**Hand-over note: small electric slide table for pick-and-place stations**

The customer builds assembly stations for small parts. They want a compact electric slide table that positions, presses lightly and lifts. They expect to take 3,000 a year.

**Motion and load**
- Stroke 50 mm at 200 mm/s, with 5 m/s² acceleration.
- Payload 2 kg level or 0.5 kg upright.
- Push 11 N continuously and 19 N at peak.
- Static moments on the table: 11 N m in pitch and yaw, 12 N m in roll.
- Return to a taught point within 0.1 mm either way; lost motion under 0.2 mm.

**Space**
- Retracted, no more than 145 long, 70 wide and 40 mm high, leads aside.
- No more than 0.65 kg.

**Must fit their tooling**
- Base: three M4 threads in line under the load's centre line, 29 mm apart. The same holes must take M3 screws from above. Two 3 mm pins, 58 apart, lie on a parallel line 30.5 aside, the first level with the first screw.
- Top: three pairs of M3 threads, 46 apart along and 16 across. Two 3 mm pins sit on the centre line, at the first and second pairs.
- Front: one M3 on the centre line, 5 below the top, and two M3, 24 apart, 10 below it.

**Supply and surroundings**
- Their separate 24 V servo controller homes by running gently against a hard end.
- The leads come with plugs fitted, leave at the rear, take a 30 N tug and never move with the load.
- Dry indoor air with dust; they ask for IP5X.

Our works machines, grinds, cuts sheet and assembles. Regular suppliers cast, forge, extrude, mould plastics and rubber, stamp, heat treat and plate, and we buy standard drive parts from stock.

## Design

## What the stations ask of the drive

The moving parts will weigh about 0.2 kg.

- Level: (2 + 0.2) kg × 5 m/s² = 11 N.
- Upright: (0.5 + 0.2) kg × (9.8 + 5) m/s² = 10.4 N.

Both cases ask about as much as the continuous push. The moments decide the guide: it must take 12 N m in roll inside a unit no more than 40 mm high.

A 24 V brushless servo motor of 10 W fits a 20 mm square frame. It gives 10 W / 314 rad/s = 0.032 N m at 3,000 rpm. With brake and encoder it is 79 mm long.

## Fitting it into 145 × 70 × 40

| Choice | Option | At the brief's limits | Verdict |
|---|---|---|---|
| Motor | in line behind the screw | 105.5 to the body's rear + 79 = 184.5 long | too long |
| | under the screw | 20 motor + 12 screw bore + 10.5 guide = 42.5 high before any wall | too high |
| | beside the screw, joined by a belt | 127.5 long, 60 wide | chosen |
| Guide | bought 9 mm rail and carriage | 25.5 body + 10 carriage + 5 deck = 40.5 high; ball rows about 9 apart | too high |
| | the table is the rail, on a short fixed block | 36 high; ball rows 20.5 apart | chosen |
| Drive | belt straight to the table | 17 N with friction × 5.7 mm pulley radius = 0.097 N m | three times the motor's torque |
| | 1 mm lead, self-locking | 12,000 rpm at 200 mm/s | too fast |
| | 4 mm lead | 3,000 rpm | chosen |

The motor stays in the body, so no wire moves with the load.

## A table that is its own rail

The table is a hardened channel that straddles a guide block 44 long. Two rows of 2 mm balls run between them in gothic arches of radius 1.06. Each arch touches a ball at 45° on both sides, so the two rows together take load up, down and sideways.

- Roll: 12,000 N mm / 20.5 mm = 585 N a row, shared by about 20 loaded balls.
- Pitch or yaw: an estimated 73 N on the end balls. The arch should dent from about 245 N at 55 HRC.
- Yaw into the body: two 3 mm dowels, 19.2 apart, take 11,000 / 19.2 = 573 N each, or 81 MPa in shear, without help from friction.
- Roll on the two M3 screws under the block: 12,000 / (2 × 10) = 600 N each.

The block with its end turns and wipers is 56.6 long. Add 52 of travel and 1.2 at each end, and the table is 111 long. The wipers never leave it.

Screws from above must reach the base. The table has three 7 mm holes that line up with the base holes at the rear stop, and the block has two of 6 mm for the 5.5 mm heads.

## From 0.032 N m to 19 N

Two 18-tooth pulleys on 26 mm centres turn a 5 mm two-start sliding screw. The force is 0.032 N m × 0.9 × 0.55 × 2π / 0.004 m = 25 N. I allow 6 N for seals and guide, which leaves 19 N.

The screw runs in a bronze socket on a hollow rod. The rod pushes the end plate, and the plate pulls the table. The rod has 0.08 play in its bush, so the balls alone do the guiding.

Two 695 bearings hold the screw at the rear. Their inner rings clamp solid, and a shim chosen from 11 grades spreads the outer rings, for 5 to 20 N of preload. That removes end play. The thread keeps 0.075 of backlash.

The motor sits on a slotted plate. Pushing it out with 24 N puts 12 N in each belt run; the drive force of 0.032 / 0.0057 = 5.6 N then leaves the slack run tight. Only the motor's pulley has flanges, so the belt slides off the other.

For homing, the socket meets a steel ring 1 mm behind the origin and a shoulder in the bore 1 mm past the stroke.

The 4 mm lead runs back, so without a brake an upright load would sink when power is cut. Its weight of (0.5 + 0.2) kg × 9.8 m/s² = 6.9 N turns the motor with up to 6.9 N × 0.004 m / 2π = 0.0044 N m. A spring-applied brake of 0.02 N m, 18 long, sits between motor and encoder and holds over four times that. Its two wires run in the motor's lead.

## Dust at the ends, leads at the corner

A scraper wipes the rod. Soft sponge seals the front cover, squeezed from 1.5 to 1 mm. A fourth screw behind the end plate holds that cover's long upper edge down. A rubber gasket, squeezed from 1.5 to 1.2, seals the rear cover.

The two 5 mm leads run beside the motor and are tied to a tab on the motor plate. They leave at a rear corner through a grommet, slit so that it goes over leads with plugs already fitted.

## Pieces and how they are made

At 3,000 a year an extrusion die and moulds are reasonable; the turned and ground pieces run in batches.

| Piece | Material | Process and what it asks |
|---|---|---|
| Body | aluminium 6063-T6 | extruded with cavity and cored bore, so one section throughout; bored, milled, anodised |
| Table, guide block | stainless steel 420 | milled, hardened, raceways ground; table nickel plated |
| End plate | aluminium 6061-T6 | milled, anodised |
| Front and pulley covers | PC-ABS | injection moulded; 0.6° draft on the deep one |
| Return guides, guide covers | acetal | injection moulded; each turn splits into inner and outer wall |
| Grommet | TPE | injection moulded, then slit |
| End gasket | nitrile sponge | die cut |
| Pulley gasket, rod scraper | NBR | compression moulded |
| Wipers and their plates | NBR on stainless 304 | moulded on stamped plates |
| Lead screw | stainless steel 420 | turned, hardened, ground, polished |
| Rod | stainless steel 303 | turned, centreless ground |
| Socket | phosphor bronze | turned, thread cut with a form tool |
| Origin stopper, bearing stopper, lock nut | free-cutting steel | turned, plated |
| Shim | spring steel | laser cut |
| Pulleys | aluminium 6061-T6 | turned, grooves milled, anodised |
| Pulley flange | aluminium 5052-H32 | stamped, staked on |
| Motor plate | steel DC01 | laser cut, bent, zinc plated |

Bought: motor with brake and encoder, plugs, belt, bearings, lined bush, balls, dowels, screws and a cable tie.

## Building and opening it

1. Press bush and dowels into the body. Build screw, bearings, socket and rod as one unit, slide it in from the rear and lock it with the threaded ring.
2. Slide in the motor with its plate and pulley, fit the screw's pulley and the belt, and tension it.
3. Screw down the block with its rear turns. Slide on the table, front end up, fill the balls and close the front turns.
4. Fit scraper, front gasket and cover, then the front wiper and end plate. Tighten the rod's screw last, with the table retracted, so that the rod finds its own place.
5. Close the grommet and rear cover.

The belt can be reached by removing the rear cover's two screws.

## Check against the note

| Target | Verdict |
|---|---|
| 50 mm stroke | met, with 1 mm more at each end |
| 200 mm/s | met by calculation: 3,000 rpm × 4 mm |
| 11 N, 19 N peak | to be tested; depends on seal friction |
| 2 kg level, 0.5 kg upright | to be tested; needs 11 N and 10.4 N of the 19 N expected |
| 11 and 12 N m | to be tested; ball loads are estimates |
| 0.1 mm return, 0.2 mm lost motion | to be tested; the thread gives 0.075 |
| 145 × 70 × 40 | met: 127.5 × 60 × 36, over the grommet |
| 0.65 kg | about 0.64 kg estimated, with 0.04 kg allowed for the brake; to be weighed |
| Base, top and front patterns | met as drawn: base M4 29 apart, pins 58 apart and 30.5 aside; top M3 46 × 16, pins 46 apart; front M3 5 below the top, and two 24 apart 10 below |
| 24 V, homing on a hard end | motor and brake are 24 V, and the hard end is 1 mm behind the origin; homing stays open until their controller is known to release the brake |
| Leads with plugs, out at the rear, never moving | met |
| 30 N tug | to be tested; about 63 MPa at the tab's root |
| IP5X | to be tested; open whether it covers the guide, which is not enclosed |
| 3,000 a year | processes suit it; not costed |

Still to be checked before release are the brake's mass, as only about 0.05 kg is left for it, and that their controller can release it.

Trade-offs I accept, except the two marked open:

- Nothing retains the balls if the table is drawn off; only end plate and rod keep it on.
- The bronze thread works at up to an estimated 0.5 MPa m/s, so it needs its grease and a life test.
- The guide is wiped at its ends but not enclosed, and the table's holes open above it. Open: the customer must say whether IP5X covers the guide too; if so, the holes need plugs and the table needs side seals. Tool screws deeper than 5 mm would also strike the block 0.3 further down.
- The table's pin hole has a band of only 0.02 and is hardened after reaming, so every one is gauged.
- Each bearing pair has to be gauged for its shim.
- The brake holds through the belt, so an upright load can sink if the belt breaks. Open: we have to ask whether hands can get under the load; if they can, the brake must move to the screw or the station must catch the load.
- Without power the brake locks the table, so 24 V must release it before the table can be pushed to the rear stop for the screws from above.

design.py (build123d, millimetres) builds the pieces and their assembly, and ends with product, the parts list, where each made piece names the folder of its shop programs. Its other words: bodies: what moves as one, the first standing still; joins: how the copies of a body hold; joints: a tree, each at 0 in the pose drawn; flexible: thin and springy; stops: copies that meet at the end of a range; couples: gears, screws, belts and cables; cables: drawn only; order: each copy with the way it comes from, and how far; show: about six seconds of the product at work; stands: false if it is held, hung or bolted down; mounted: what a wall, door or bench holds; set: formed after fitting; carries: the load of its use; yearly: how many are made in a year; spec: the ratings, loads, sizes and flows of such a product; drives: what moves each axis; tools: tool points with their payload; tolerances: datums, sizes and fits that matter, by piece. Part 1 of 2:

FILE: design.py
"""Electric slide table, size 8: 50 mm stroke, 4 mm lead, 24 V servo motor inside the body, dust sealed.

x runs from the end plate to the rear, y from the table's centre line to the motor side, z up from the mounting face.
"""
from math import acos, asin, atan2, cos, degrees, hypot, pi, radians, sin, sqrt, tan

from build123d import *


# ---- Travel
STROKE, OVERRUN = 50, 1  # the overrun reaches a hard stop at each end, for homing
HEIGHT = 36

# ---- Body
BODY_X, BODY_L, BODY_H = 10, 95.5, 25.5
BODY_END = BODY_X + BODY_L
NEAR, FAR = -20, 38.5  # the rod side and the motor side
LEDGE_LOW, LEDGE_HIGH, LEDGE_W, LEAN = 3.5, 21.5, 3, 0.5
LEDGE_R, ROOT_R, CROWN_R = 1, 0.5, 1.5
PAD_H = 0.3  # the body stands on three pads, and the covers clear the floor by as much
RELIEFS = [(-11, -5), (5, 28)]  # between the pads
ROD_Y, ROD_Z = -10, 16
CAVITY_Y, CAVITY_Z, CAVITY_R = (5, 27.5), (2.4, 23.6), 1.5  # motor cavity
VOID_Y, VOID_Z = (-13.5, -5), (2.4, 7.6)  # lightening void under the rod
LEAD_D, LEAD_Y, LEAD_Z, LEAD_PITCH = 5, 29, 12.3, 5  # two leads, one above the other
LEAD_WAY_Y, LEAD_ROOM = 32, 0.3  # their channel leaves the front gasket a land of 1.8
LEAD_BAY_Y, LEAD_BAY_L = 35.2, 15  # at the rear it widens, and they swing out round the motor plate's tab
CORED_D, BORE_D = 9, 12  # rod bore as extruded and as drilled
MOUNT_X, MOUNT_PITCH, MOUNT_DEPTH = 11.5, 29, 8  # three M4 from below
MOUNT_XS = [MOUNT_X + i * MOUNT_PITCH for i in range(3)]
MOUNT_BORE = (6.5, 3.5)  # takes an M3 cap screw from above
# Locating hole and slot for 3 mm dowels: 3 H9 in the body, 3 +0.01 to +0.03 in the table. The hole is reamed, the slot finish-milled.
PIN_D, PIN_DEPTH, PIN_SLOT_L, PIN_SLOT_W = 3.01, 3, 4, 3.02
PIN_CORE_D, PIN_CORE_DEPTH = 2.8, PIN_DEPTH + 0.5  # the hole's core runs on below the reamer
BASE_PIN_Y, BASE_PIN_SPAN = 30.5, 58
CORNER_SCREWS = [(-16.7, 6.7), (35, 18.3), (32, 3.2)]
TOP_SCREW = (0, 20.5)  # behind the end plate; it holds the front cover's upper edge down on the gasket
FRONT_SCREWS = [*CORNER_SCREWS, TOP_SCREW]
REAR_SCREWS = [FRONT_SCREWS[0], (30.5, 21.4)]
COVER_THREAD = 6

# ---- Table and end plate (heights are from the table top)
PLATE_T = 5.5
TABLE_L, TABLE_W, TABLE_H, DECK_T = 111, 32, 9.5, 5
TABLE_CHAMFER, TABLE_STEP, TABLE_PAD = 1, 0.3, (5.5, 11.5)
FLANK_GROOVE_Z, FLANK_GROOVE = -4.8, 0.6
CHANNEL_W, CHANNEL_R = 21, 0.5
WORK_X, WORK_PITCH, WORK_SPAN = 6, 46, 16  # six M3
WORK_HOLES = [(WORK_X + i * WORK_PITCH, s * WORK_SPAN / 2) for i in range(3) for s in (1, -1)]
ACCESS_D = 7  # over the mounting holes when the table is at its rear stop
ACCESS_XS = [BODY_X + x - PLATE_T - OVERRUN for x in MOUNT_XS]
PLATE_SCREWS = [(s * 12.5, -3.7) for s in (1, -1)]
PLATE_SCREW_BORE, TABLE_THREAD = (6, 3.2), 7
PLATE_THREADS = [(12, -10), (0, -5), (-12, -10)]  # three M3
PLATE_LOW, ARM_Y, ARM_REACH, ARM_CORNER, ARM_R = -13.5, 3, 8, 5, 1.5
ARM_SHOULDER, ARM_KNEE = -15.2, -17.5
ROD_SCREW_BORE = (9, 3.6)
ROD_KEY_DEPTH, ROD_FLATS = 0.8, 7  # the rod's flats sit in the plate

# ---- Ball guide
BALL_D, BALLS_A_RUN, TURN_BALLS = 2, 22, (28, 90, 152)  # 50 a circuit; graded in 2 um steps, for 0 to 4 um of preload
RACE_Y, RACE_Z, TURN_R, BALL_WAY_D, RETURN_D = 10.25, 28.6, 2, 2.2, 2.3
# Gothic arches, which touch each ball at 45 degrees. The rated 11 N m of pitch or yaw puts 73 N on the end balls, 2600 MPa,
# and 12 N m of roll 44 N; at 55 HRC the arch dents from 245 N.
ARCH_R = 0.53 * BALL_D
ARCH_SHIFT = (ARCH_R - BALL_D / 2) / sqrt(2)
GUTTER_W, TABLE_GUTTER, BLOCK_GUTTER = 1, 1.5, 1.3  # grease groove in each arch's root, and its floor from the ball's centre
ENTRY_L, ENTRY_EASE = 1.5, 0.15  # the block's raceways open toward their ends, so that the balls take up their load gently
RETURN_Y = RACE_Y - 2 * TURN_R
BLOCK_L, BLOCK_W, BLOCK_H, BLOCK_CHAMFER, BLOCK_HOLE_D = 44, 20, 5.2, 0.3, 6
BLOCK_X = BODY_X + MOUNT_X + MOUNT_PITCH / 2
BLOCK_SCREWS, BLOCK_SCREW_SEAT = [(-6.5, 0), (6.5, 0)], 10
# Two fitted dowels set the block parallel to the rod, and carry the rated yaw without friction: 570 N each, 81 MPa in shear.
BLOCK_DOWELS, DOWEL_D, DOWEL_L, DOWEL_IN = [(-9.6, -2.8), (9.6, -2.8)], 3, 8, 4.5
DOWEL_PRESS, DOWEL_PLAY = 0.02, 0.01  # tight in the body's reamed holes, a push fit in the block's ground ones
CAP_SCREW_Y, CAP_SCREW_Z, CAP_THREAD, CAP_HOLE_D = 1.8, -0.3, 3.1, 1.8  # heights are from the ball rows
CAP_LOW, CAP_HIGH, CAP_T, RETURN_T, CAP_GAP = -2.9, 2.1, 4, 1, 0.25
# Return guide and guide cover are gated on their undersides. A pocket in the body under each pair takes vestiges of up to 0.5
GATE_POCKET_L, GATE_POCKET_W, GATE_POCKET_DEPTH = 6, 3, 0.6
GATE_POCKETS = [(s * (BLOCK_L / 2 + RETURN_T + CAP_T - GATE_POCKET_L / 2), 0) for s in (1, -1)]  # they end with the guide covers, inside the wipers
PEGS = [(s * 4, -1.4) for s in (1, -1)]  # on the guide cover; they press through the return guide into the block
PEG_D, PEG_PRESS, PEG_IN, PEG_HOLE_L = 1.5, 0.05, 1.5, 1.9
SCOOP_FROM, SCOOP_GAP = 0.6, 0.2  # its tip lies in the table's grease groove, clear of the balls, which meet the turn at 18 degrees
WIPER_PLATE_W, WIPER_PLATE_T, WIPER_PLATE_TOP, WIPER_T = 18, 0.5, 1.6, 1.3
WIPER_WINDOW, WIPER_GAP, WIPER_LIP_T, WIPER_PRESS = (15, 1.2), 0.25, 0.4, 0.15

# ---- Screw, rod and bearings
SCREW_D, SCREW_ROOT, LEAD, STARTS = 5, 3.8, 4, 2  # stub trapezoidal, right hand, polished and greased; 0.5 MPa m/s at most on its bronze nut
NUT_MINOR, NUT_MAJOR, NUT_LEAD_IN, GROOVE_TIP, FLANK_ANGLE = 4, 5.2, 0.7, 0.85, 15  # 0.075 of backlash
BEARING_BORE, BEARING_D, BEARING_W, BEARING_RING = 5, 13, 4, 7.6  # 695
SEAT_DEPTH, STOP_FLANGE_D, STOP_FLANGE_T, STOP_L, STOP_D, STOP_RECESS = 16, 12.85, 1.5, 4.5, 11.8, 0.5
# The inner rings clamp solid, and a graded shim spreads the outer rings. Each pair's gap is gauged under 5 N, and it takes the
# next thicker grade: 5 to 20 N of preload, whatever its clearance and ring widths. The middle grade is drawn.
SHIM_D, SHIM_BORE, SHIM_GRADES = 12.8, 11, [t / 100 for t in range(2, 13)]
SHIM_T = SHIM_GRADES[len(SHIM_GRADES) // 2]
OUTER_X = BODY_END - SEAT_DEPTH + STOP_FLANGE_T
BEARING_X = OUTER_X + SHIM_T / 2
PAIR_W = 2 * BEARING_W
STOPPER_D, STOPPER_PITCH, STOPPER_L, STOPPER_BORE, STOPPER_NOSE = 14, 0.5, 6.1, 10.5, (12.8, 0.9)
STOPPER_SLOT, STOPPER_CHAMFER, STOPPER_THREAD, STOPPER_CORE = (2, 1), 0.4, 5.8, 6.6
LOCK_FLATS, LOCK_L, LOCK_CHAMFER, LOCK_PITCH = 7, 5, 0.6, 0.5
LOCK_THREAD_START, LOCK_THREAD_END = 7.2, 14  # it starts under the second ring, so that the nut never reaches its end
COLLAR_D, COLLAR_L, RELIEF_L, THREAD_L, TIP_L = 7, 2, 6, 59, 1.5
JOURNAL_END, SHAFT_D, SHAFT_PLAY, SHAFT_FLAT = 27, 4, 0.02, 1.6
SOCKET_D, SOCKET_L, SOCKET_BORE_L, SOCKET_THREAD_L = 11.2, 15, 6, 4.6  # its fine thread is stronger than the rod's wall
STOP_X = OUTER_X - STOP_L
SOCKET_X = STOP_X - OVERRUN - SOCKET_L
SHOULDER_X = SOCKET_X - STROKE - OVERRUN  # the socket meets the bore's end here
ROD_D, ROD_PLAY, ROD_PITCH, ROD_NOSE = 8, 0.08, 0.75, (7, 1.8)  # the play leaves the guiding to the balls
ROD_X = PLATE_T - ROD_KEY_DEPTH
ROD_L = SOCKET_X + SOCKET_BORE_L - ROD_X
ROD_BORE, ROD_BORE_L, ROD_THREAD_L, ROD_TAP_L, ROD_FLATS_L = 5.5, 56, 6.5, 11, 2
BUSH_D, BUSH_L = 10, 6
SCRAPER_D, SCRAPER_T, SCRAPER_LIP, ROD_HOLE_D = 12, 2.5, 1.2, 10.2

# ---- Belt stage and motor
BELT_PITCH, BELT_TEETH, BELT_W, BELT_BACK, PULLEY_TEETH = 2, 44, 4, 0.6, 18  # 2GT
PULLEY_D = PULLEY_TEETH * BELT_PITCH / pi - 0.5
TOOTH_DEPTH, TOOTH_ROOT_R, TOOTH_FLANK_R, TOOTH_FLANK_SHIFT, TOOTH_TIP_R = 0.75, 0.585, 1.03, 0.4, 0.15  # 2GT groove, 0.03 clear of the belt
CENTRES = (BELT_TEETH - PULLEY_TEETH) * BELT_PITCH / 2
MOTOR_Z = 13
MOTOR_Y = ROD_Y + sqrt(CENTRES**2 - (ROD_Z - MOTOR_Z) ** 2)
PULLEY_X, HUB_D, HUB_L, FLANGE_D, HUB_FLANGE_T, FACE_W = 107.5, 10, 4.5, 12.6, 0.8, 4.6
FLANGE_T, SPIGOT_D, STAKE_D, STAKE_T = 0.8, 6, 6.8, 0.3
TEETH_FROM = HUB_L + HUB_FLANGE_T
TEETH_TO = TEETH_FROM + FACE_W
PULLEY_L = TEETH_TO + FLANGE_T + STAKE_T
OPEN_FACE_W = 5  # the screw's pulley has no flanges, so that the belt slides off its end
OPEN_PULLEY_L = (TEETH_FROM + TEETH_TO + OPEN_FACE_W) / 2
MOTOR_W, MOTOR_L, MOTOR_PILOT, MOTOR_HOLES, MOTOR_THREAD, MOTOR_SHAFT_L = 20, 48, 15, 16, 4.5, 12.5
MOTOR_SCREWS = [(a * MOTOR_HOLES / 2, b * MOTOR_HOLES / 2) for a in (1, -1) for b in (1, -1)]
BRAKE_L, ENCODER_L, OUTLET_L = 18, 13, 8  # the brake sits between motor and encoder
# The plate bridges the cavity: two screws in slots on the screw's side, and a third in an ear on the far side.
MOTOR_PLATE_T, MOTOR_PLATE_EDGE, MOTOR_PLATE_NEAR = 1.5, 2.3, -18
TENSION_SCREWS, TENSION_SLOT, TENSION_THREAD = [(1.2, 5.6), (1.2, 17.5)], (4.2, 2.7), 6
EAR_SCREW, EAR_SLOT, EAR_W, EAR_THREAD = (29.6, 4.8), (3.7, 2.2), 4.2, 5
GAUGE_HOLE, GAUGE_HOLE_D = (1.2, 12), 2.5  # a force gauge's pin pushes here with 24 N, to tension the belt
TAB_FROM, TAB_BEND_R, TAB_W, TAB_HEAD, TAB_H = 10.6, 1.5, 7, (10, 2.2), 8.5  # bent up from the plate; the leads are tied to its neck
TAB_OUT = TAB_FROM + TAB_BEND_R + MOTOR_PLATE_T
TIE_W, TIE_T, TIE_HEAD, TIE_BITE = 2.5, 1, (3.2, 4.2, 4.2), 0.1
TIED_Y = MOTOR_Y + TAB_OUT + LEAD_D / 2

# ---- Covers
FRONT_T, FRONT_EDGE_R = 3, 0.8
PAN_BORE_D, PAN_BORE_DEPTH, PAN_HOLE_D = 4.2, 1.3, 2.4  # JIS B 1111 M2
RIM_W, END_GASKET_T, END_RECESS, SCREW_LAND_R = 1, 1.5, 1, 2.1  # the sponge is squeezed by a third
TOP_LAND_R, TOP_LAND_ROOT_R = 2.8, 0.5  # a tongue from the rim, wider than the top screw's counterbore; the gasket passes under it
GASKET_WINDOW, GASKET_HOLE_D = (20, 16.5), 9.5
REAR_L, REAR_WALL, DRAFT = 20, 2, 0.6
FACET_W, FACET_ANGLE, FACET_R = 6.5, 30, 2
REAR_GASKET_T, REAR_REBATE = 1.5, 1.2  # squeezed by a fifth
BOSS_D, REAR_SCREW_SEAT = 6, 15
RIB_Y, RIB_T, RIB_FROM = 28.3, 1, 9.5  # keeps the leads off the belt
NOTCH_Y, NOTCH_H, GROMMET_PROUD, GROMMET_SIDE, GROMMET_LIP = 30.8, 11.2, 2, 1.5, 1
SHUT_OFF, SHUT_LAND, SHUT_FLARE = 3, 0.3, 30  # the notch's outer edges lean in under the grommet's lips, for the mould to shut on
LEAD_GRIP_D, GROMMET_PRESS = 4.4, 0.2  # the grommet grips each lead, and presses in the cover's notch
LEAD_THROAT, GROMMET_SLIT = 1.2, 2 * GROMMET_PRESS  # it opens at a slit to go over the leads, and the notch presses that shut
LIP_FROM_Y = 33  # its upper lip ends at the cover's screw boss
SLEEVE_L, SLEEVE_W, SLEEVE_H, SLEEVE_AT, PLUG_L, PLUG_SPAN = 65, 24, 12, (92, 60), 16, 11
LEAD_LOOP_R, LEAD_LOOP_Y = 18, 87

TAP_DRILL = {1.6: 1.25, 2: 1.6, 2.5: 2.05, 3: 2.5, 4: 3.3, 5: 4.2}
DRILL_POINT = 140
ALONG_X = Rot(0, 90, 0)  # lays a turned piece's z along +x
FROM_FRONT = Rot(0, -90, 0)  # a hole or screw that enters a face which looks to the front
FROM_BELOW = Rot(180, 0, 0)


class Drilled(BasePartObject):
    """A hole along -z through (diameter, depth) steps. lead: chamfer at its mouth; point: it ends in the drill's cone."""

    def __init__(self, *steps, lead=0, point=False):
        outline, top = [(0, 0), (steps[0][0] / 2 + lead, 0)], lead
        for d, depth in steps:
            outline += [(d / 2, -top)] * (top > 0) + [(d / 2, -depth)]
            top = depth
        outline.append((0, -top - point * d / 2 / tan(radians(DRILL_POINT / 2))))
        section = Face(Wire.make_polygon([(r, 0, z) for r, z in outline]))
        super().__init__(Solid.revolve(section, 360, Axis.Z), mode=Mode.SUBTRACT)


def blind_thread(d, depth):
    """Steps of a blind tapped hole: the thread, then the tap drill two and a half pitches further."""
    return (d, depth), (TAP_DRILL[d], round(depth + 2.5 * (d - TAP_DRILL[d]), 1))


def rounded(corners):
    """A face through (u, v, radius) corners."""
    with BuildSketch() as shape:
        Polygon(*[c[:2] for c in corners], align=None)
        for u, v, r in corners:
            if r:
                fillet(shape.vertices().sort_by_distance((u, v, 0))[0], r)
    return shape.sketch


def half_section(outline):
    """The (radius, z) outline of a turned piece, as a face to revolve about z."""
    return Face(Wire.make_polygon([(r, 0, z) for r, z in outline]))


def mirrored(half):
    """A symmetric outline from its right half."""
    return half + [(-u, *rest) for u, *rest in reversed(half)]


def slope_in(rise, inset=0):
    """How far in from the side a stepped corner's slope lies, rise beyond the ledge."""
    return LEDGE_W + LEAN * rise + inset * hypot(1, LEAN)


def outline_corners(inset=0, floor=PAD_H):
    """The section that body and covers share, (y, z, radius), from the motor side's foot round to the rod side's."""
    ledge_r, crown_r = max(LEDGE_R - inset, 0.4), max(CROWN_R - inset, 0.4)
    side = [
        (slope_in(LEDGE_LOW - floor - inset, inset), floor + inset, crown_r),
        (slope_in(-inset, inset), LEDGE_LOW + inset, ROOT_R + inset),
        (inset, LEDGE_LOW + inset, ledge_r),
        (inset, LEDGE_HIGH - inset, ledge_r),
        (slope_in(-inset, inset), LEDGE_HIGH - inset, ROOT_R + inset),
        (slope_in(BODY_H - LEDGE_HIGH - inset, inset), BODY_H - inset, crown_r),
    ]
    return [(FAR - w, z, r) for w, z, r in side] + [(NEAR + w, z, r) for w, z, r in reversed(side)]


def lead_way(reach):
    """The outer corners of the leads' channel, which reaches to that y."""
    r = LEAD_D / 2 + LEAD_ROOM
    return [(reach, LEAD_Z + s * (LEAD_PITCH / 2 + r), r) for s in (-1, 1)]


def lead_bay():
    low, high = lead_way(LEAD_BAY_Y)
    return rounded([(MOTOR_Y, low[1], 0), low, high, (MOTOR_Y, high[1], 0)])


def body_section():
    """The extruded profile."""
    reliefs = [c for a, b in RELIEFS for c in ((a, 0, 0), (a + PAD_H, PAD_H, 0), (b - PAD_H, PAD_H, 0), (b, 0, 0))]
    (y0, y1), (z0, z1), (low, high) = CAVITY_Y, CAVITY_Z, lead_way(LEAD_WAY_Y)
    cavity = [(y0, z0, CAVITY_R), (y1, z0, CAVITY_R), (y1, low[1], 1), low, high, (y1, high[1], 1), (y1, z1, CAVITY_R), (y0, z1, CAVITY_R)]
    outer, cavity = rounded(outline_corners(floor=0) + reliefs), rounded(cavity)
    with BuildSketch() as section:
        add(outer)
        add(cavity, mode=Mode.SUBTRACT)
        with Locations((sum(VOID_Y) / 2, sum(VOID_Z) / 2)):
            RectangleRounded(VOID_Y[1] - VOID_Y[0], VOID_Z[1] - VOID_Z[0], CAVITY_R, mode=Mode.SUBTRACT)
        with Locations((ROD_Y, ROD_Z)):
            Circle(CORED_D / 2, mode=Mode.SUBTRACT)
    return section.sketch


def on_block(points):
    """Places on the guide block, measured from the body's front."""
    return [(BLOCK_X - BODY_X + x, y) for x, y in points]


def make_body():
    section, bay = body_section(), lead_bay()
    with BuildPart() as body:
        extrude(Plane.YZ * section, BODY_L, dir=(1, 0, 0))
        # front: scraper seat, bush seat and the cover's threads
        with Locations(Pos(0, ROD_Y, ROD_Z) * FROM_FRONT):
            Drilled((SCRAPER_D, SCRAPER_T), lead=0.3)
        with Locations(Pos(SCRAPER_T, ROD_Y, ROD_Z) * FROM_FRONT):
            Drilled((BUSH_D, BUSH_L), lead=0.3)
        with Locations(*[Pos(0, y, z) * FROM_FRONT for y, z in FRONT_SCREWS]):
            Drilled(*blind_thread(2, COVER_THREAD), point=True)
        # rear: stopper thread, bearing seat, socket bore, the threads for cover and motor plate, and the leads' bay
        with Locations(Pos(BODY_L, ROD_Y, ROD_Z) * ALONG_X):
            Drilled((STOPPER_D, STOPPER_THREAD), (STOPPER_D - STOPPER_PITCH, STOPPER_CORE), (BEARING_D, SEAT_DEPTH), (BORE_D, BODY_END - SHOULDER_X))
        with Locations(Pos(BODY_L - STOPPER_CORE, ROD_Y, ROD_Z) * ALONG_X):
            Drilled((BEARING_D, 1), lead=(STOPPER_D - STOPPER_PITCH - BEARING_D) / 2)
        with Locations(*[Pos(BODY_L, y, z) * ALONG_X for y, z in REAR_SCREWS]):
            Drilled(*blind_thread(2, COVER_THREAD), point=True)
        with Locations(*[Pos(BODY_L, y, z) * ALONG_X for y, z in TENSION_SCREWS]):
            Drilled(*blind_thread(2.5, TENSION_THREAD), point=True)
        with Locations(Pos(BODY_L, *EAR_SCREW) * ALONG_X):
            Drilled(*blind_thread(2, EAR_THREAD), point=True)
        extrude(Plane.YZ.offset(BODY_L) * bay, LEAD_BAY_L, dir=(-1, 0, 0), mode=Mode.SUBTRACT)
        # top: counterbores of the mounting holes, the block's dowels, and the pockets under the gates of its end caps
        with Locations(*[(x, 0, BODY_H) for x in MOUNT_XS]):
            Drilled(MOUNT_BORE, (TAP_DRILL[4], BODY_H))
        with Locations(*[(x, y, BODY_H) for x, y in on_block(BLOCK_DOWELS)]):
            Drilled((DOWEL_D - DOWEL_PRESS, DOWEL_IN), (DOWEL_D - 0.2, DOWEL_IN + 0.6), lead=0.3, point=True)
        with BuildSketch(Plane.XY.offset(BODY_H)):
            with Locations(*on_block(GATE_POCKETS)):
                SlotOverall(GATE_POCKET_L, GATE_POCKET_W)
        extrude(amount=-GATE_POCKET_DEPTH, mode=Mode.SUBTRACT)
        # underside: mounting threads, the block's screws, locating hole and slot
        with Locations(*[Pos(x, 0, 0) * FROM_BELOW for x in MOUNT_XS]):
            Drilled((4, MOUNT_DEPTH))
        with Locations(*[Pos(x, y, 0) * FROM_BELOW for x, y in on_block(BLOCK_SCREWS)]):
            Drilled((6, BLOCK_SCREW_SEAT), (3.4, BODY_H))
        with Locations(Pos(MOUNT_X, BASE_PIN_Y, 0) * FROM_BELOW):
            Drilled((PIN_D, PIN_DEPTH), (PIN_CORE_D, PIN_CORE_DEPTH))
        with BuildSketch():
            with Locations((MOUNT_X + BASE_PIN_SPAN, BASE_PIN_Y)):
                SlotOverall(PIN_SLOT_L, PIN_SLOT_W)
        extrude(amount=PIN_DEPTH, mode=Mode.SUBTRACT)
    return body.part


def arch(gap=0):
    """A gothic arch about a ball's centre, with its root toward +y; or an outline that gap inside it."""
    with BuildSketch() as groove:
        with Locations((-ARCH_SHIFT, -ARCH_SHIFT)):
            Circle(ARCH_R - gap)
        with Locations((-ARCH_SHIFT, ARCH_SHIFT)):
            Circle(ARCH_R - gap, mode=Mode.INTERSECT)
    return groove.sketch


def table_raceways(gap=0):
    """Both arches with their grease grooves, or outlines that gap inside them; heights are from the ball rows."""
    groove = arch(gap)
    with BuildSketch() as raceways:
        with PolarLocations(RACE_Y, 2):
            add(groove)
            Rectangle(TABLE_GUTTER - gap, GUTTER_W - 2 * gap, align=(Align.MIN, Align.CENTER))
    return raceways.sketch


def channel_outline(gap=0):
    """The table's channel with its raceways, or an outline that gap inside it; heights are from the ball rows."""
    wall, raceways = CHANNEL_W / 2 - gap, table_raceways(gap)
    room = rounded(mirrored([(wall, CAP_LOW, 0), (wall, HEIGHT - DECK_T - RACE_Z - gap, CHANNEL_R)]))
    with BuildSketch() as channel:
        add(room)
        add(raceways)
    return channel.sketch


def make_table():
    half, (pad_in, pad_out), step, c = TABLE_W / 2, TABLE_PAD, TABLE_STEP, TABLE_CHAMFER
    outside = [(pad_in - step, -step), (pad_in, 0), (pad_out, 0), (pad_out + step, -step), (half - c, -step), (half, -step - c),
               (half, FLANK_GROOVE_Z + FLANK_GROOVE), (half - FLANK_GROOVE, FLANK_GROOVE_Z), (half, FLANK_GROOVE_Z - FLANK_GROOVE),
               (half, c - TABLE_H), (half - c, -TABLE_H)]
    channel = channel_outline()
    with BuildPart() as table:
        with BuildSketch(Plane.YZ):
            Polygon(*mirrored(outside)[::-1], align=None)
            with Locations((0, RACE_Z - HEIGHT)):
                add(channel, mode=Mode.SUBTRACT)
        extrude(amount=TABLE_L)
        with Locations(*WORK_HOLES):
            Drilled((3, DECK_T + 1))
        with Locations(*[(x, 0) for x in ACCESS_XS]):
            Drilled((ACCESS_D, DECK_T + 1))
        with Locations((WORK_X, 0, -step)):
            Drilled((PIN_D, PIN_DEPTH), (PIN_CORE_D, PIN_CORE_DEPTH))
        with BuildSketch():
            with Locations((WORK_X + WORK_PITCH, 0)):
                SlotOverall(PIN_SLOT_L, PIN_SLOT_W)
        extrude(amount=-PIN_DEPTH - step, mode=Mode.SUBTRACT)
        with Locations(*[Pos(0, y, z) * FROM_FRONT for y, z in PLATE_SCREWS]):
            Drilled(*blind_thread(3, TABLE_THREAD), point=True)
    return table.part


def end_plate_outline():
    half, c, rod_z = TABLE_W / 2, TABLE_CHAMFER, ROD_Z - HEIGHT
    side, foot = ROD_Y - ARM_REACH, rod_z - ARM_REACH
    return rounded([
        (half - c, -TABLE_STEP, 0), (c - half, -TABLE_STEP, 0), (-half, -TABLE_STEP - c, 0),
        (-half, ARM_SHOULDER, ARM_R), (side, ARM_SHOULDER + side + half, 0), (side, foot + ARM_CORNER, 0), (side + ARM_CORNER, foot, 0),
        (ARM_Y + foot - ARM_KNEE, foot, 0), (ARM_Y, ARM_KNEE, 0), (ARM_Y, PLATE_LOW, ARM_R),
        (half - c, PLATE_LOW, 0), (half, PLATE_LOW + c, 0), (half, -TABLE_STEP - c, 0)])


def rod_key_outline():
    """The pocket that takes the rod's flats."""
    with BuildSketch() as key:
        with Locations((ROD_Y, ROD_Z - HEIGHT)):
            Circle(ROD_D / 2 + 0.3)
            Rectangle(ROD_FLATS + 0.1, 2 * ROD_D, mode=Mode.INTERSECT)
        fillet(key.vertices(), 1.6)
    return key.sketch


def make_end_plate():
    outline, key = end_plate_outline(), rod_key_outline()
    with BuildPart() as plate:
        extrude(Plane.YZ * outline, PLATE_T, dir=(1, 0, 0))
        with Locations(*[Pos(0, y, z) * FROM_FRONT for y, z in PLATE_SCREWS]):
            Drilled(PLATE_SCREW_BORE, (3.4, PLATE_T))
        with Locations(*[Pos(0, y, z) * FROM_FRONT for y, z in PLATE_THREADS]):
            Drilled((3, PLATE_T))
        with Locations(Pos(0, ROD_Y, ROD_Z - HEIGHT) * FROM_FRONT):
            Drilled(ROD_SCREW_BORE, (5.5, PLATE_T))
        extrude(Plane.YZ.offset(PLATE_T) * key, ROD_KEY_DEPTH, dir=(-1, 0, 0), mode=Mode.SUBTRACT)
    return plate.part


def end_seal_outline(gap=0):
    """The front cover's recess, inside its rim and its four screw lands; with a gap, the gasket that lies in it."""
    outer, land, reach = rounded(outline_corners(RIM_W + gap)), SCREW_LAND_R + gap, 8
    with BuildSketch() as seal:
        add(outer)
        for y, z in CORNER_SCREWS:
            with Locations((y + (reach if y > 0 else -reach), z + (reach if z > BODY_H / 2 else -reach))):
                RectangleRounded(2 * (reach + land), 2 * (reach + land), land, mode=Mode.SUBTRACT)
        with Locations((TOP_SCREW[0], TOP_SCREW[1] + reach)):
            SlotCenterToCenter(2 * reach, 2 * (TOP_LAND_R + gap), rotation=90, mode=Mode.SUBTRACT)
    return seal.sketch


def front_cover_blank():
    outline = rounded(outline_corners())
    with BuildPart() as blank:
        extrude(Plane.YZ * outline, FRONT_T, dir=(-1, 0, 0))
        fillet(blank.faces().sort_by(Axis.X)[0].edges(), FRONT_EDGE_R)
        with Locations(*[Pos(-FRONT_T, y, z) * FROM_FRONT for y, z in FRONT_SCREWS]):
            Drilled((PAN_BORE_D, PAN_BORE_DEPTH))
    return blank.part


def make_front_cover():
    blank, recess = front_cover_blank(), end_seal_outline()
    with BuildPart() as cover:
        add(blank)
        extrude(Plane.YZ * recess, END_RECESS, dir=(-1, 0, 0), mode=Mode.SUBTRACT)
        floor = cover.faces().filter_by(Axis.X).sort_by(SortBy.AREA)[-2]
        fillet(floor.edges().sort_by_distance((-END_RECESS, *TOP_SCREW))[:3], TOP_LAND_ROOT_R)
        with Locations(*[Pos(0, y, z) * ALONG_X for y, z in FRONT_SCREWS]):
            Drilled((PAN_HOLE_D, FRONT_T))
        with Locations(Pos(0, ROD_Y, ROD_Z) * ALONG_X):
            Drilled((ROD_HOLE_D, FRONT_T))
    return cover.part


def end_gasket_outline():
    outer = end_seal_outline(0.1)
    with BuildSketch() as outline:
        add(outer)
        with Locations((ROD_Y, ROD_Z)):
            Circle(GASKET_HOLE_D / 2, mode=Mode.SUBTRACT)
        with Locations((sum(CAVITY_Y) / 2, MOTOR_Z)):
            RectangleRounded(*GASKET_WINDOW, CAVITY_R, mode=Mode.SUBTRACT)
    return outline.sketch


def make_end_gasket():
    outline = end_gasket_outline()
    with BuildPart() as gasket:
        extrude(outline, END_GASKET_T, dir=(0, 0, 1))
    return gasket.part


def facet_x(y, proud=0):
    """Where the pulley cover's corner facet on the motor side lies at y, or a plane that stands proud of it."""
    return REAR_L - (y - FAR + FACET_W) * tan(radians(FACET_ANGLE)) + proud / cos(radians(FACET_ANGLE))


def rear_tier(section, inset, ledge, way, edge_r):
    """One tier of the pulley cover: its section drawn out with draft and cut off by the rear face and both facets.
    way 0 is the middle tier; 1 and -1 are the tiers above and below, whose faces lean in from that ledge."""
    back, a = (LEDGE_W if way else 0), radians(FACET_ANGLE)
    with BuildPart() as tier:
        with BuildSketch(Plane.YZ):
            Polygon(*section, align=None)
        extrude(amount=REAR_L + 1, dir=(1, 0, 0))
        draft(tier.faces().filter_by(Axis.X, reverse=True), Plane.YZ, DRAFT)
        for y, turn in ((0, 0), (FAR - FACET_W, a), (NEAR + FACET_W, -a)):
            out = Vector(cos(turn), sin(turn), 0)
            normal = (out + Vector(0, 0, LEAN * way)).normalized()
            split(bisect_by=Plane(Vector(REAR_L, y, ledge) - out * back - normal * inset, z_dir=normal), keep=Keep.BOTTOM)
        behind = lambda e: e.center().X > 1
        fillet([e for e in tier.edges() if behind(e) and abs(e.tangent_at(0.5).Z) > 0.5], max(FACET_R - inset, 0.8))
        lids = tier.faces().sort_by(Axis.Z)
        fillet([e for lid in [lids[-1]] * (way >= 0) + [lids[0]] * (way <= 0) for e in lid.edges() if behind(e)], max(edge_r - inset, 0.4))
    return tier.part


def rear_form(inset=0):
    """The pulley cover as a solid, or with inset the room inside it."""
    low, high = LEDGE_LOW + inset, LEDGE_HIGH - inset
    tiers = [rear_tier([(NEAR + inset, low), (FAR - inset, low), (FAR - inset, high), (NEAR + inset, high)], inset, 0, 0, LEDGE_R)]
    for ledge, way, rise in ((LEDGE_HIGH, 1, BODY_H - LEDGE_HIGH - inset), (LEDGE_LOW, -1, LEDGE_LOW - PAD_H - inset)):
        side = [(slope_in(r, inset), ledge + way * r) for r in (-inset - 1, rise)]
        section = [(FAR - w, z) for w, z in side] + [(NEAR + w, z) for w, z in reversed(side)]
        tiers.append(rear_tier(section[::way], inset, ledge, way, CROWN_R))
    with BuildPart() as form:
        add(tiers)
        ledges = [f for f in form.faces().filter_by(GeomType.PLANE) if abs(f.normal_at().Z) > 0.99 and low - 0.5 < f.center().Z < high + 0.5]
        slopes = [f for f in form.faces() if f not in ledges and not low < f.center().Z < high]
        fillet([e for f in ledges for e in f.edges() if any(e in s.edges() for s in slopes)], ROOT_R + inset)
    return form.part


def drafted_pin(d, length):
    """A pin along z that widens by the draft from its diameter d at z = 0."""
    return Solid.make_cone(d / 2, d / 2 + length * tan(radians(DRAFT)), length)


def drafted_bar(start, y, z, angle):
    """A bar between the limits y and z, from x = start out through the rear; a positive angle narrows it."""
    with BuildPart() as bar:
        with Locations((start, y[0], z[0])):
            Box(REAR_L + 1 - start, y[1] - y[0], z[1] - z[0], align=Align.MIN)
        draft(bar.faces().filter_by(Axis.X, reverse=True), Plane.YZ.offset(start), angle)
    return bar.part


def rear_cover_blank():
    form, lean = rear_form(), radians(SHUT_OFF)
    with BuildPart() as blank:
        add(form)
        with BuildSketch(Plane((0, FAR, LEAD_Z), x_dir=(0, 0, -1), z_dir=(cos(lean), -sin(lean), 0))):  # ramp along the notch
            foot, flare = NOTCH_H / 2 + SHUT_LAND, REAR_WALL * tan(radians(SHUT_FLARE))
            Polygon(*mirrored([(foot, 0), (foot + flare, REAR_WALL)]), align=None)
        extrude(amount=REAR_L, mode=Mode.SUBTRACT)
        with Locations(*[Pos(REAR_SCREW_SEAT, y, z) * ALONG_X for y, z in REAR_SCREWS]):
            add(drafted_pin(PAN_BORE_D, REAR_L - REAR_SCREW_SEAT + 1), mode=Mode.SUBTRACT)
    return blank.part


def make_pulley_cover():
    blank, inside, rebate = rear_cover_blank(), rear_form(REAR_WALL), rounded(outline_corners(RIM_W))
    rib = drafted_bar(RIB_FROM, (RIB_Y, RIB_Y + RIB_T), (0, REAR_SCREWS[1][1]), -DRAFT)
    notch = drafted_bar(0, (NOTCH_Y, FAR + 2), (LEAD_Z - NOTCH_H / 2, LEAD_Z + NOTCH_H / 2), DRAFT)
    with BuildPart() as room:
        add(inside)
        with Locations(*[Pos(0, y, z) * ALONG_X for y, z in REAR_SCREWS]):
            add(drafted_pin(BOSS_D, REAR_L), mode=Mode.SUBTRACT)
        add(rib, mode=Mode.SUBTRACT)
    with BuildPart() as cover:
        add(blank)
        add(room.part, mode=Mode.SUBTRACT)
        extrude(Plane.YZ * rebate, REAR_REBATE, dir=(1, 0, 0), mode=Mode.SUBTRACT)
        add(notch, mode=Mode.SUBTRACT)
        with Locations(*[Pos(REAR_SCREW_SEAT, y, z) * FROM_FRONT for y, z in REAR_SCREWS]):
            add(drafted_pin(PAN_HOLE_D, REAR_SCREW_SEAT), mode=Mode.SUBTRACT)
    return cover.part


def make_pulley_gasket():
    # moulded, as its webs are too narrow for a rule die
    outer, inner = rounded(outline_corners(RIM_W + 0.05)), rounded(outline_corners(REAR_WALL))
    with BuildSketch() as opening:
        add(inner)
        with Locations(*REAR_SCREWS):
            Circle(BOSS_D / 2, mode=Mode.SUBTRACT)
    with BuildPart() as gasket:
        with BuildSketch():
            add(outer)
            add(opening.sketch, mode=Mode.SUBTRACT)
            with Locations(*REAR_SCREWS):
                Circle(PAN_HOLE_D / 2, mode=Mode.SUBTRACT)
        extrude(amount=REAR_GASKET_T, dir=(0, 0, 1))
    return gasket.part


EXIT_Y = FAR - FACET_W / 2  # the leads leave square to the middle of the facet
EXIT = Plane((facet_x(EXIT_Y), EXIT_Y, 0), x_dir=(0, 0, 1), z_dir=(cos(radians(FACET_ANGLE)), sin(radians(FACET_ANGLE)), 0))


def lead_holes():
    """The grommet's two holes, and the throat between them, where the leads touch."""
    with BuildSketch(EXIT) as holes:
        with GridLocations(LEAD_PITCH, 0, 2, 1):
            Circle(LEAD_GRIP_D / 2)
        Rectangle(LEAD_PITCH, LEAD_THROAT)
    return holes.sketch


def make_grommet(slit=True):
    """In the pulley cover's x and y, with z = 0 between the leads. The cover's wall slides in between its lips."""
    inner, outer, back, edge, lip = FAR - REAR_WALL, FAR + GROMMET_SIDE, REAR_L - REAR_WALL, NOTCH_Y, GROMMET_LIP
    knee = lambda proud: FAR - FACET_W + proud * tan(radians(FACET_ANGLE / 2))
    on_facet = lambda y, proud, r=0: (facet_x(y, proud), y, r)
    start, deep = REAR_GASKET_T + 0.5, -REAR_WALL - lip
    plan = rounded([
        (REAR_REBATE, inner, 0), (start, inner, 0), (start, inner - lip, 0), on_facet(inner - lip, deep), (back - lip, knee(deep), 0),
        (back - lip, edge - lip, 0), (back, edge - lip, 0), (back, edge, 0), (REAR_L + GROMMET_PROUD, edge, 0.5),
        (REAR_L + GROMMET_PROUD, knee(GROMMET_PROUD), 1), on_facet(outer, GROMMET_PROUD, FACET_R),
        (0, outer, 0.5), (0, FAR - RIM_W, 0), (REAR_REBATE, FAR - RIM_W, 0)])
    inner_lip = rounded([(start, inner, 0), (start, inner - lip, 0), on_facet(inner - lip, deep), on_facet(LIP_FROM_Y, deep),
                         on_facet(LIP_FROM_Y, -REAR_WALL), on_facet(inner, -REAR_WALL, 0.8)])
    holes, half = lead_holes(), NOTCH_H / 2 + GROMMET_PRESS
    with BuildPart() as grommet:
        extrude(plan, half, dir=(0, 0, 1), both=True)
        with BuildSketch():  # lips outside the cover's side wall
            with Locations((1, FAR)):
                Rectangle(REAR_L - 6, GROMMET_SIDE, align=Align.MIN)
        extrude(amount=half + lip, both=True)
        extrude(inner_lip, NOTCH_H / 2 + lip, dir=(0, 0, 1), both=True)  # lips inside it, above and below, and round the corner
        extrude(holes, REAR_WALL + GROMMET_PROUD, both=True, mode=Mode.SUBTRACT)
        if slit:
            with Locations(EXIT):
                Box(GROMMET_SLIT, 2 * FACET_W, REAR_L, align=(Align.CENTER, Align.MIN, Align.CENTER), mode=Mode.SUBTRACT)
    return grommet.part


def make_guide_block():
    half, race, groove = BLOCK_W / 2, RACE_Z - BODY_H, arch()
    outside = mirrored([(half, 0), (half, BLOCK_H - BLOCK_CHAMFER), (half - BLOCK_CHAMFER, BLOCK_H)])
    with BuildPart() as block:
        with BuildSketch(Plane.YZ):
            Polygon(*outside, align=None)
            with Locations(Location((RACE_Y, race), 180), Location((-RACE_Y, race), 0)):
                add(groove, mode=Mode.SUBTRACT)
                SlotOverall(2 * BLOCK_GUTTER, GUTTER_W, mode=Mode.SUBTRACT)
            with Locations((RETURN_Y, race), (-RETURN_Y, race)):
                Circle(RETURN_D / 2, mode=Mode.SUBTRACT)
        extrude(amount=BLOCK_L / 2, both=True)
        with Locations((0, 0, BLOCK_H)):
            with GridLocations(MOUNT_PITCH, 0, 2, 1):
                Drilled((BLOCK_HOLE_D, BLOCK_H))
            with Locations(*BLOCK_SCREWS):
                Drilled((3, BLOCK_H))
        with Locations(*[Pos(x, y, 0) * FROM_BELOW for x, y in BLOCK_DOWELS]):
            Drilled((DOWEL_D + DOWEL_PLAY, BLOCK_H), lead=0.3)
        for turn in (0, 180):
            on_end = lambda y, z: Rot(0, 0, turn) * Pos(BLOCK_L / 2, y, race + z) * ALONG_X
            with Locations(on_end(RACE_Y, 0), on_end(-RACE_Y, 0)):
                Cone(BALL_D / 2 - ENTRY_EASE, BALL_D / 2 + ENTRY_EASE, 2 * ENTRY_L, align=(Align.CENTER, Align.CENTER, Align.MAX), mode=Mode.SUBTRACT)
            with Locations(on_end(CAP_SCREW_Y, CAP_SCREW_Z), on_end(-CAP_SCREW_Y, CAP_SCREW_Z)):
                Drilled(*blind_thread(1.6, CAP_THREAD), point=True)
            with Locations(*[on_end(y, z) for y, z in PEGS]):
                Drilled((PEG_D, PEG_HOLE_L), point=True)
    return block.part


def cap_outline():
    """What return guide and guide cover share, seen along the travel; heights are from the ball rows."""
    outer = rounded(mirrored([(CHANNEL_W / 2 - CAP_GAP, CAP_LOW, 0.4), (CHANNEL_W / 2 - CAP_GAP, CAP_HIGH, 0.4)]))
    with BuildSketch() as outline:
        add(outer)
        with Locations((CAP_SCREW_Y, CAP_SCREW_Z), (-CAP_SCREW_Y, CAP_SCREW_Z)):
            Circle(CAP_HOLE_D / 2, mode=Mode.SUBTRACT)
    return outline.sketch


TURNS = [(0, s * (RACE_Y - TURN_R), 0) for s in (1, -1)]  # centres of the two ball turns at one end


def make_return_guide():
    """A plate on the block's end with the inner wall of each turn. x = 0 is its outer face."""
    outline = cap_outline()
    with BuildPart() as humps:
        with Locations(*TURNS):
            Cylinder(TURN_R - 0.5, BALL_WAY_D - 0.4)
            Torus(TURN_R, BALL_WAY_D / 2, mode=Mode.SUBTRACT)
        split(bisect_by=Plane.YZ, keep=Keep.TOP)
    with BuildPart() as guide:
        with BuildSketch(Plane.YZ):
            add(outline)
            with Locations(*[(s * y, 0) for y in (RACE_Y, RETURN_Y) for s in (1, -1)]):
                Circle(BALL_WAY_D / 2, mode=Mode.SUBTRACT)
            with Locations(*PEGS):
                Circle(PEG_D / 2, mode=Mode.SUBTRACT)
        extrude(amount=RETURN_T, dir=(-1, 0, 0))
        add(humps.part)
    return guide.part


def guide_cover_blank():
    outline, scoops = cap_outline(), table_raceways(SCOOP_GAP)
    with BuildPart() as blank:
        extrude(Plane.YZ * outline, CAP_T, dir=(1, 0, 0))
        extrude(Plane.YZ.offset(SCOOP_FROM) * scoops, CAP_T - SCOOP_FROM, dir=(1, 0, 0))  # they lift the balls out of the table's raceways
    return blank.part


def make_guide_cover():
    """The outer wall of both turns. x = 0 lies on the return guide."""
    blank = guide_cover_blank()
    with BuildPart() as cover:
        add(blank)
        with Locations(*TURNS):
            Torus(TURN_R, BALL_WAY_D / 2, mode=Mode.SUBTRACT)
            Cylinder(TURN_R, BALL_WAY_D, mode=Mode.SUBTRACT)
        with BuildSketch(Plane.YZ):
            with Locations(*PEGS):
                Circle((PEG_D + PEG_PRESS) / 2)
        extrude(amount=-RETURN_T - PEG_IN)
        chamfer(cover.edges().group_by(Axis.X)[0], 0.3)
    return cover.part


def wiper_plate_outline():
    outer = rounded(mirrored([(WIPER_PLATE_W / 2, CAP_LOW, 0.5), (WIPER_PLATE_W / 2, WIPER_PLATE_TOP, 0.5)]))
    with BuildSketch() as outline:
        add(outer)
        with Locations((CAP_SCREW_Y, CAP_SCREW_Z), (-CAP_SCREW_Y, CAP_SCREW_Z)):
            Circle(CAP_HOLE_D / 2, mode=Mode.SUBTRACT)
    return outline.sketch


def make_wiper_plate():
    outline = wiper_plate_outline()
    with BuildPart() as plate:
        extrude(outline, WIPER_PLATE_T, dir=(0, 0, 1))
    return plate.part


def make_wiper():
    """Moulded round the edge of its plate. Only its thin outer lip presses on the table's channel and raceways."""
    heel, lip = channel_outline(WIPER_GAP), channel_outline(-WIPER_PRESS)
    plate = make_wiper_plate()
    with BuildPart() as wiper:
        extrude(heel, WIPER_T, dir=(0, 0, 1))
        extrude(Pos(0, 0, WIPER_T) * lip, WIPER_LIP_T, dir=(0, 0, -1))
        with BuildSketch():
            with Locations((0, WIPER_WINDOW[1])):
                RectangleRounded(WIPER_WINDOW[0], 2 * BLOCK_H, 1, align=(Align.CENTER, Align.MAX))
        extrude(amount=WIPER_T, mode=Mode.SUBTRACT)
        add(plate, mode=Mode.SUBTRACT)
    return wiper.part


def thread_turn(tip_r, open_r):
    """One turn of the trapezoidal groove from z = 0: its tip at tip_r, opening toward open_r."""
    tip, mouth = GROOVE_TIP / 2, GROOVE_TIP / 2 + abs(open_r - tip_r) * tan(radians(FLANK_ANGLE))
    with BuildPart() as groove:
        with BuildLine() as path:
            Helix(LEAD, LEAD, tip_r)
        sweep(half_section([(tip_r, -tip), (open_r, -mouth), (open_r, mouth), (tip_r, tip)]), path.line, is_frenet=True)
    return groove.part


THREAD_END = -COLLAR_L - RELIEF_L  # along the screw, from its bearing shoulder
THREAD_START = THREAD_END - THREAD_L
FLAT_FROM = PULLEY_X - BEARING_X
NUT_PHASE = (BEARING_X + THREAD_START + LEAD / STARTS / 2 - SOCKET_X) % (LEAD / STARTS)  # the socket's grooves face the screw's crests


def lead_screw_outline():
    r, neck, c, j, s = SCREW_D / 2, SCREW_ROOT / 2 - 0.05, COLLAR_D / 2, BEARING_BORE / 2, (SHAFT_D - SHAFT_PLAY) / 2
    return [(0, THREAD_START - TIP_L), (neck, THREAD_START - TIP_L), (neck, THREAD_START), (r, THREAD_START + r - neck),
            (r, THREAD_END - r + neck), (neck, THREAD_END), (neck, -COLLAR_L), (c - 0.3, -COLLAR_L), (c, 0.3 - COLLAR_L), (c, 0),
            (j, 0), (j, LOCK_THREAD_END - j + s), (s, LOCK_THREAD_END), (s, JOURNAL_END - 0.3), (s - 0.3, JOURNAL_END), (0, JOURNAL_END)]


def make_lead_screw():
    groove, pitch = thread_turn(SCREW_ROOT / 2, SCREW_D / 2 + 0.2), LEAD / STARTS
    with BuildPart() as screw:
        revolve(half_section(lead_screw_outline()), Axis.Z)
        for i in range(-2, int(THREAD_L / pitch) + 2):
            turn = groove.moved(Pos(0, 0, THREAD_START + i * pitch))
            if THREAD_START + i * pitch + LEAD < -COLLAR_L - 1:
                add(turn, mode=Mode.SUBTRACT, clean=False)
        with Locations((SHAFT_FLAT, 0, FLAT_FROM)):
            Box(SHAFT_D, SHAFT_D, HUB_L, align=(Align.MIN, Align.CENTER, Align.MIN), mode=Mode.SUBTRACT)
    return screw.part


def make_socket():
    r, core, nut = SOCKET_D / 2, (ROD_D - ROD_PITCH) / 2, NUT_MINOR / 2
    groove, pitch = thread_turn(NUT_MAJOR / 2, nut - 0.2), LEAD / STARTS
    with BuildPart() as socket:
        revolve(half_section([
            (ROD_D / 2, 0), (r - 0.3, 0), (r, 0.3), (r, SOCKET_L - 0.3), (r - 0.3, SOCKET_L), (nut + NUT_LEAD_IN, SOCKET_L), (nut, SOCKET_L - NUT_LEAD_IN),
            (nut, SOCKET_BORE_L), (core, SOCKET_BORE_L), (core, SOCKET_THREAD_L), (ROD_D / 2, SOCKET_THREAD_L)]), Axis.Z)
        for i in range(int(SOCKET_L / pitch) + 1):
            add(groove.moved(Pos(0, 0, NUT_PHASE + i * pitch)), mode=Mode.SUBTRACT, clean=False)
    return socket.part


def make_rod():
    r, nose_r, nose = (ROD_D - ROD_PLAY) / 2, ROD_NOSE[0] / 2, ROD_L - ROD_NOSE[1]
    with BuildPart() as rod:
        revolve(half_section([
            (0, 0), (r - 0.3, 0), (r, 0.3), (r, ROD_L - ROD_THREAD_L), (ROD_D / 2, ROD_L - ROD_THREAD_L), (ROD_D / 2, nose - ROD_D / 2 + nose_r),
            (nose_r, nose), (nose_r, ROD_L), (0, ROD_L)]), Axis.Z)
        with Locations((0, 0, ROD_L)):
            Drilled((ROD_BORE, ROD_BORE_L), point=True)
        with Locations(FROM_BELOW):
            Drilled((5, ROD_TAP_L), (TAP_DRILL[5], ROD_L - ROD_BORE_L))
        with GridLocations(0, ROD_FLATS + 2, 1, 2):
            Box(ROD_D, 2, ROD_FLATS_L, align=(Align.CENTER, Align.CENTER, Align.MIN), mode=Mode.SUBTRACT)
    return rod.part


def make_origin_stopper():
    r, flange, bore, step = STOP_D / 2, STOP_FLANGE_D / 2, SHIM_BORE / 2, STOP_L - STOP_FLANGE_T
    with BuildPart() as stopper:
        revolve(half_section([
            (ROD_D / 2, 0), (r - 0.3, 0), (r, 0.3), (r, step), (flange, step), (flange, STOP_L),
            (bore, STOP_L), (bore, STOP_L - STOP_RECESS), (ROD_D / 2, STOP_L - STOP_RECESS)]), Axis.Z)
    return stopper.part

def make_bearing_stopper():
    r, bore, (nose_d, nose_l), c = STOPPER_D / 2, STOPPER_BORE / 2, STOPPER_NOSE, STOPPER_CHAMFER
    with BuildPart() as stopper:
        revolve(half_section([
            (bore, 0), (nose_d / 2, 0), (nose_d / 2, nose_l), (r, nose_l + r - nose_d / 2), (r, STOPPER_L - c), (r - c, STOPPER_L), (bore, STOPPER_L)]), Axis.Z)
        with Locations((0, 0, STOPPER_L)):  # slot for the key
            Box(2 * STOPPER_D, STOPPER_SLOT[0], STOPPER_SLOT[1], align=(Align.CENTER, Align.CENTER, Align.MAX), mode=Mode.SUBTRACT)
    return stopper.part


def make_lock_nut():
    r, bore, c = LOCK_FLATS / 2 - 0.05, BEARING_BORE / 2, LOCK_CHAMFER
    with BuildPart() as nut:
        with BuildSketch():
            RegularPolygon(LOCK_FLATS / 2, 6, major_radius=False)
        extrude(amount=LOCK_L)
        revolve(half_section([(bore, 0), (r, 0), (r + c, c), (r + c, LOCK_L - c), (r, LOCK_L), (bore, LOCK_L)]), Axis.Z, mode=Mode.INTERSECT)
    return nut.part


def ring(outside, bore, thickness):
    with BuildPart() as washer:
        with BuildSketch():
            Circle(outside / 2)
            Circle(bore / 2, mode=Mode.SUBTRACT)
        extrude(amount=thickness)
    return washer.part


def make_shim():
    return ring(SHIM_D, SHIM_BORE, SHIM_T)


def make_pulley_flange():
    return ring(FLANGE_D, SPIGOT_D + 0.1, FLANGE_T)


STAKE_BLANK = STAKE_T * (STAKE_D**2 - SHAFT_D**2) / (SPIGOT_D**2 - SHAFT_D**2)  # the spigot's length that becomes the head


def groove_flank(inset=0):
    """Half of the 2GT groove that lies on +x, or a line that far inside it: the ends of its root, flank and tip arcs, and their radii."""
    root = Vector(PULLEY_D / 2 - TOOTH_DEPTH + TOOTH_ROOT_R, 0)
    flank = root + Vector(sqrt((TOOTH_FLANK_R - TOOTH_ROOT_R) ** 2 - TOOTH_FLANK_SHIFT**2), -TOOTH_FLANK_SHIFT)
    out, span = PULLEY_D / 2 - TOOTH_TIP_R, TOOTH_FLANK_R + TOOTH_TIP_R
    a = atan2(flank.Y, flank.X) + acos((out**2 + flank.length**2 - span**2) / (2 * out * flank.length))
    tip, radii = Vector(cos(a), sin(a)) * out, (TOOTH_ROOT_R - inset, TOOTH_FLANK_R - inset, TOOTH_TIP_R + inset)
    return [root - Vector(radii[0], 0), root + (root - flank).normalized() * radii[0],
            flank + (tip - flank).normalized() * radii[1], tip + tip.normalized() * radii[2]], radii


def pulley_groove():
    (floor, low, high, crest), (root_r, flank_r, tip_r) = groove_flank()
    with BuildSketch() as groove:
        with BuildLine():
            RadiusArc(floor, low, root_r)
            RadiusArc(low, high, flank_r)
            RadiusArc(high, crest, -tip_r)
            Polyline(crest, (crest.X + 0.5, crest.Y), (crest.X + 0.5, 0))
            mirror(about=Plane.XZ)
        make_face()
    return groove.sketch


def toothed_pulley(hub_d, outline, teeth_from, face_w):
    """A 2GT pulley: the hub with its set screw's thread, then outline as (radius, z) back to the bore."""
    bore, hub, groove = SHAFT_D / 2, hub_d / 2, pulley_groove()
    with BuildPart() as pulley:
        revolve(half_section([(bore, 0.3), (bore + 0.3, 0), (hub - 0.3, 0), (hub, 0.3), *outline]), Axis.Z)
        with BuildSketch(Plane.XY.offset(teeth_from)):
            for i in range(PULLEY_TEETH):
                add(groove, rotation=360 * i / PULLEY_TEETH)
        extrude(amount=face_w, mode=Mode.SUBTRACT)
        with Locations(Pos(hub, 0, HUB_L / 2) * ALONG_X):
            Drilled((2.5, hub))
    return pulley.part


def make_motor_pulley(staked=True):
    """It guides the belt between two flanges; the end of its spigot is staked over the outer one."""
    bore, seat = SHAFT_D / 2, TEETH_TO + FLANGE_T
    end = [(SPIGOT_D / 2, seat), (STAKE_D / 2, seat), (STAKE_D / 2, PULLEY_L), (bore, PULLEY_L)] if staked else [(SPIGOT_D / 2, seat + STAKE_BLANK), (bore, seat + STAKE_BLANK)]
    outline = [(HUB_D / 2, HUB_L), (FLANGE_D / 2, HUB_L), (FLANGE_D / 2, TEETH_FROM), (PULLEY_D / 2, TEETH_FROM), (PULLEY_D / 2, TEETH_TO), (SPIGOT_D / 2, TEETH_TO)]
    return toothed_pulley(HUB_D, outline + end, TEETH_FROM, FACE_W)


def make_screw_pulley():
    r, end = PULLEY_D / 2, OPEN_PULLEY_L
    return toothed_pulley(PULLEY_D, [(r, end - 0.3), (r - 0.3, end), (SHAFT_D / 2, end)], end - OPEN_FACE_W, OPEN_FACE_W)


def from_motor(y, z):
    return y - MOTOR_Y, z - MOTOR_Z


def tab_outline(start):
    """The tab beyond its bend, laid out flat along +x from start."""
    end, (head_w, head_l) = start + TAB_H - TAB_BEND_R - MOTOR_PLATE_T, TAB_HEAD
    side = [(start, TAB_W / 2, 0), (end - head_l, TAB_W / 2, 0), (end - head_l, head_w / 2, 0.5), (end, head_w / 2, 0.8)]
    return rounded([(u, -v, r) for u, v, r in side] + side[::-1])


def motor_plate_outline():
    """Up to the tab's bend. Origin on the motor's axis."""
    half, r, (ear_u, ear_v), tab_v = MOTOR_HOLES / 2 + MOTOR_PLATE_EDGE, MOTOR_PLATE_EDGE, from_motor(*EAR_SCREW), LEAD_Z - MOTOR_Z
    ear_end, ear_top, relief = ear_u + (EAR_SLOT[0] + EAR_W - EAR_SLOT[1]) / 2, ear_v + EAR_W / 2, TAB_FROM - MOTOR_PLATE_T / 2
    outer = rounded([
        (ear_end, -half, EAR_W / 2 - 0.1), (ear_end, ear_top, EAR_W / 2 - 0.1), (relief, ear_top, 0.6), (relief, tab_v - TAB_W / 2, 0.6),
        (TAB_FROM, tab_v - TAB_W / 2, 0), (TAB_FROM, tab_v + TAB_W / 2, 0), (half, tab_v + TAB_W / 2, 0), (half, half, r),
        (MOTOR_PLATE_NEAR, half, r), (MOTOR_PLATE_NEAR, -half, r)])
    with BuildSketch() as outline:
        add(outer)
        Circle(MOTOR_PILOT / 2 + 0.05, mode=Mode.SUBTRACT)
        with Locations(*MOTOR_SCREWS):
            Circle(1.1, mode=Mode.SUBTRACT)
        with Locations(*[from_motor(y, z) for y, z in TENSION_SCREWS]):
            SlotOverall(*TENSION_SLOT, mode=Mode.SUBTRACT)
        with Locations((ear_u, ear_v)):
            SlotOverall(*EAR_SLOT, mode=Mode.SUBTRACT)
        with Locations(from_motor(*GAUGE_HOLE)):
            Circle(GAUGE_HOLE_D / 2, mode=Mode.SUBTRACT)
    return outline.sketch


def make_motor_plate():
    outline, rise, tab_v = motor_plate_outline(), TAB_BEND_R + MOTOR_PLATE_T, LEAD_Z - MOTOR_Z
    tab = Plane((TAB_OUT, tab_v, 0), x_dir=(0, 0, 1), z_dir=(-1, 0, 0)) * tab_outline(rise)
    with BuildPart() as plate:
        extrude(outline, MOTOR_PLATE_T, dir=(0, 0, 1))
        with BuildSketch(Plane.YZ.offset(TAB_FROM)):
            with Locations((tab_v, MOTOR_PLATE_T / 2)):
                Rectangle(TAB_W, MOTOR_PLATE_T)
        revolve(axis=Axis((TAB_FROM, 0, rise), (0, -1, 0)), revolution_arc=90)
        extrude(tab, MOTOR_PLATE_T, dir=(-1, 0, 0))
    return plate.part


def make_rod_scraper():
    """z = 0 lies in the body's front face. It is drawn free: its rim presses in the seat and its lip on the rod."""
    rim, lip, heel = SCRAPER_D / 2 + 0.25, ROD_D / 2 - 0.2, ROD_D / 2 + 0.5
    with BuildPart() as scraper:
        revolve(half_section([
            (rim, 0), (rim, SCRAPER_T - 0.4), (rim - 0.4, SCRAPER_T), (heel, SCRAPER_T), (heel, 1), (lip, 0.4 - SCRAPER_LIP), (lip, -SCRAPER_LIP),
            (lip + 0.85, -SCRAPER_LIP), (lip + 0.9, 0)]), Axis.Z)
    return scraper.part
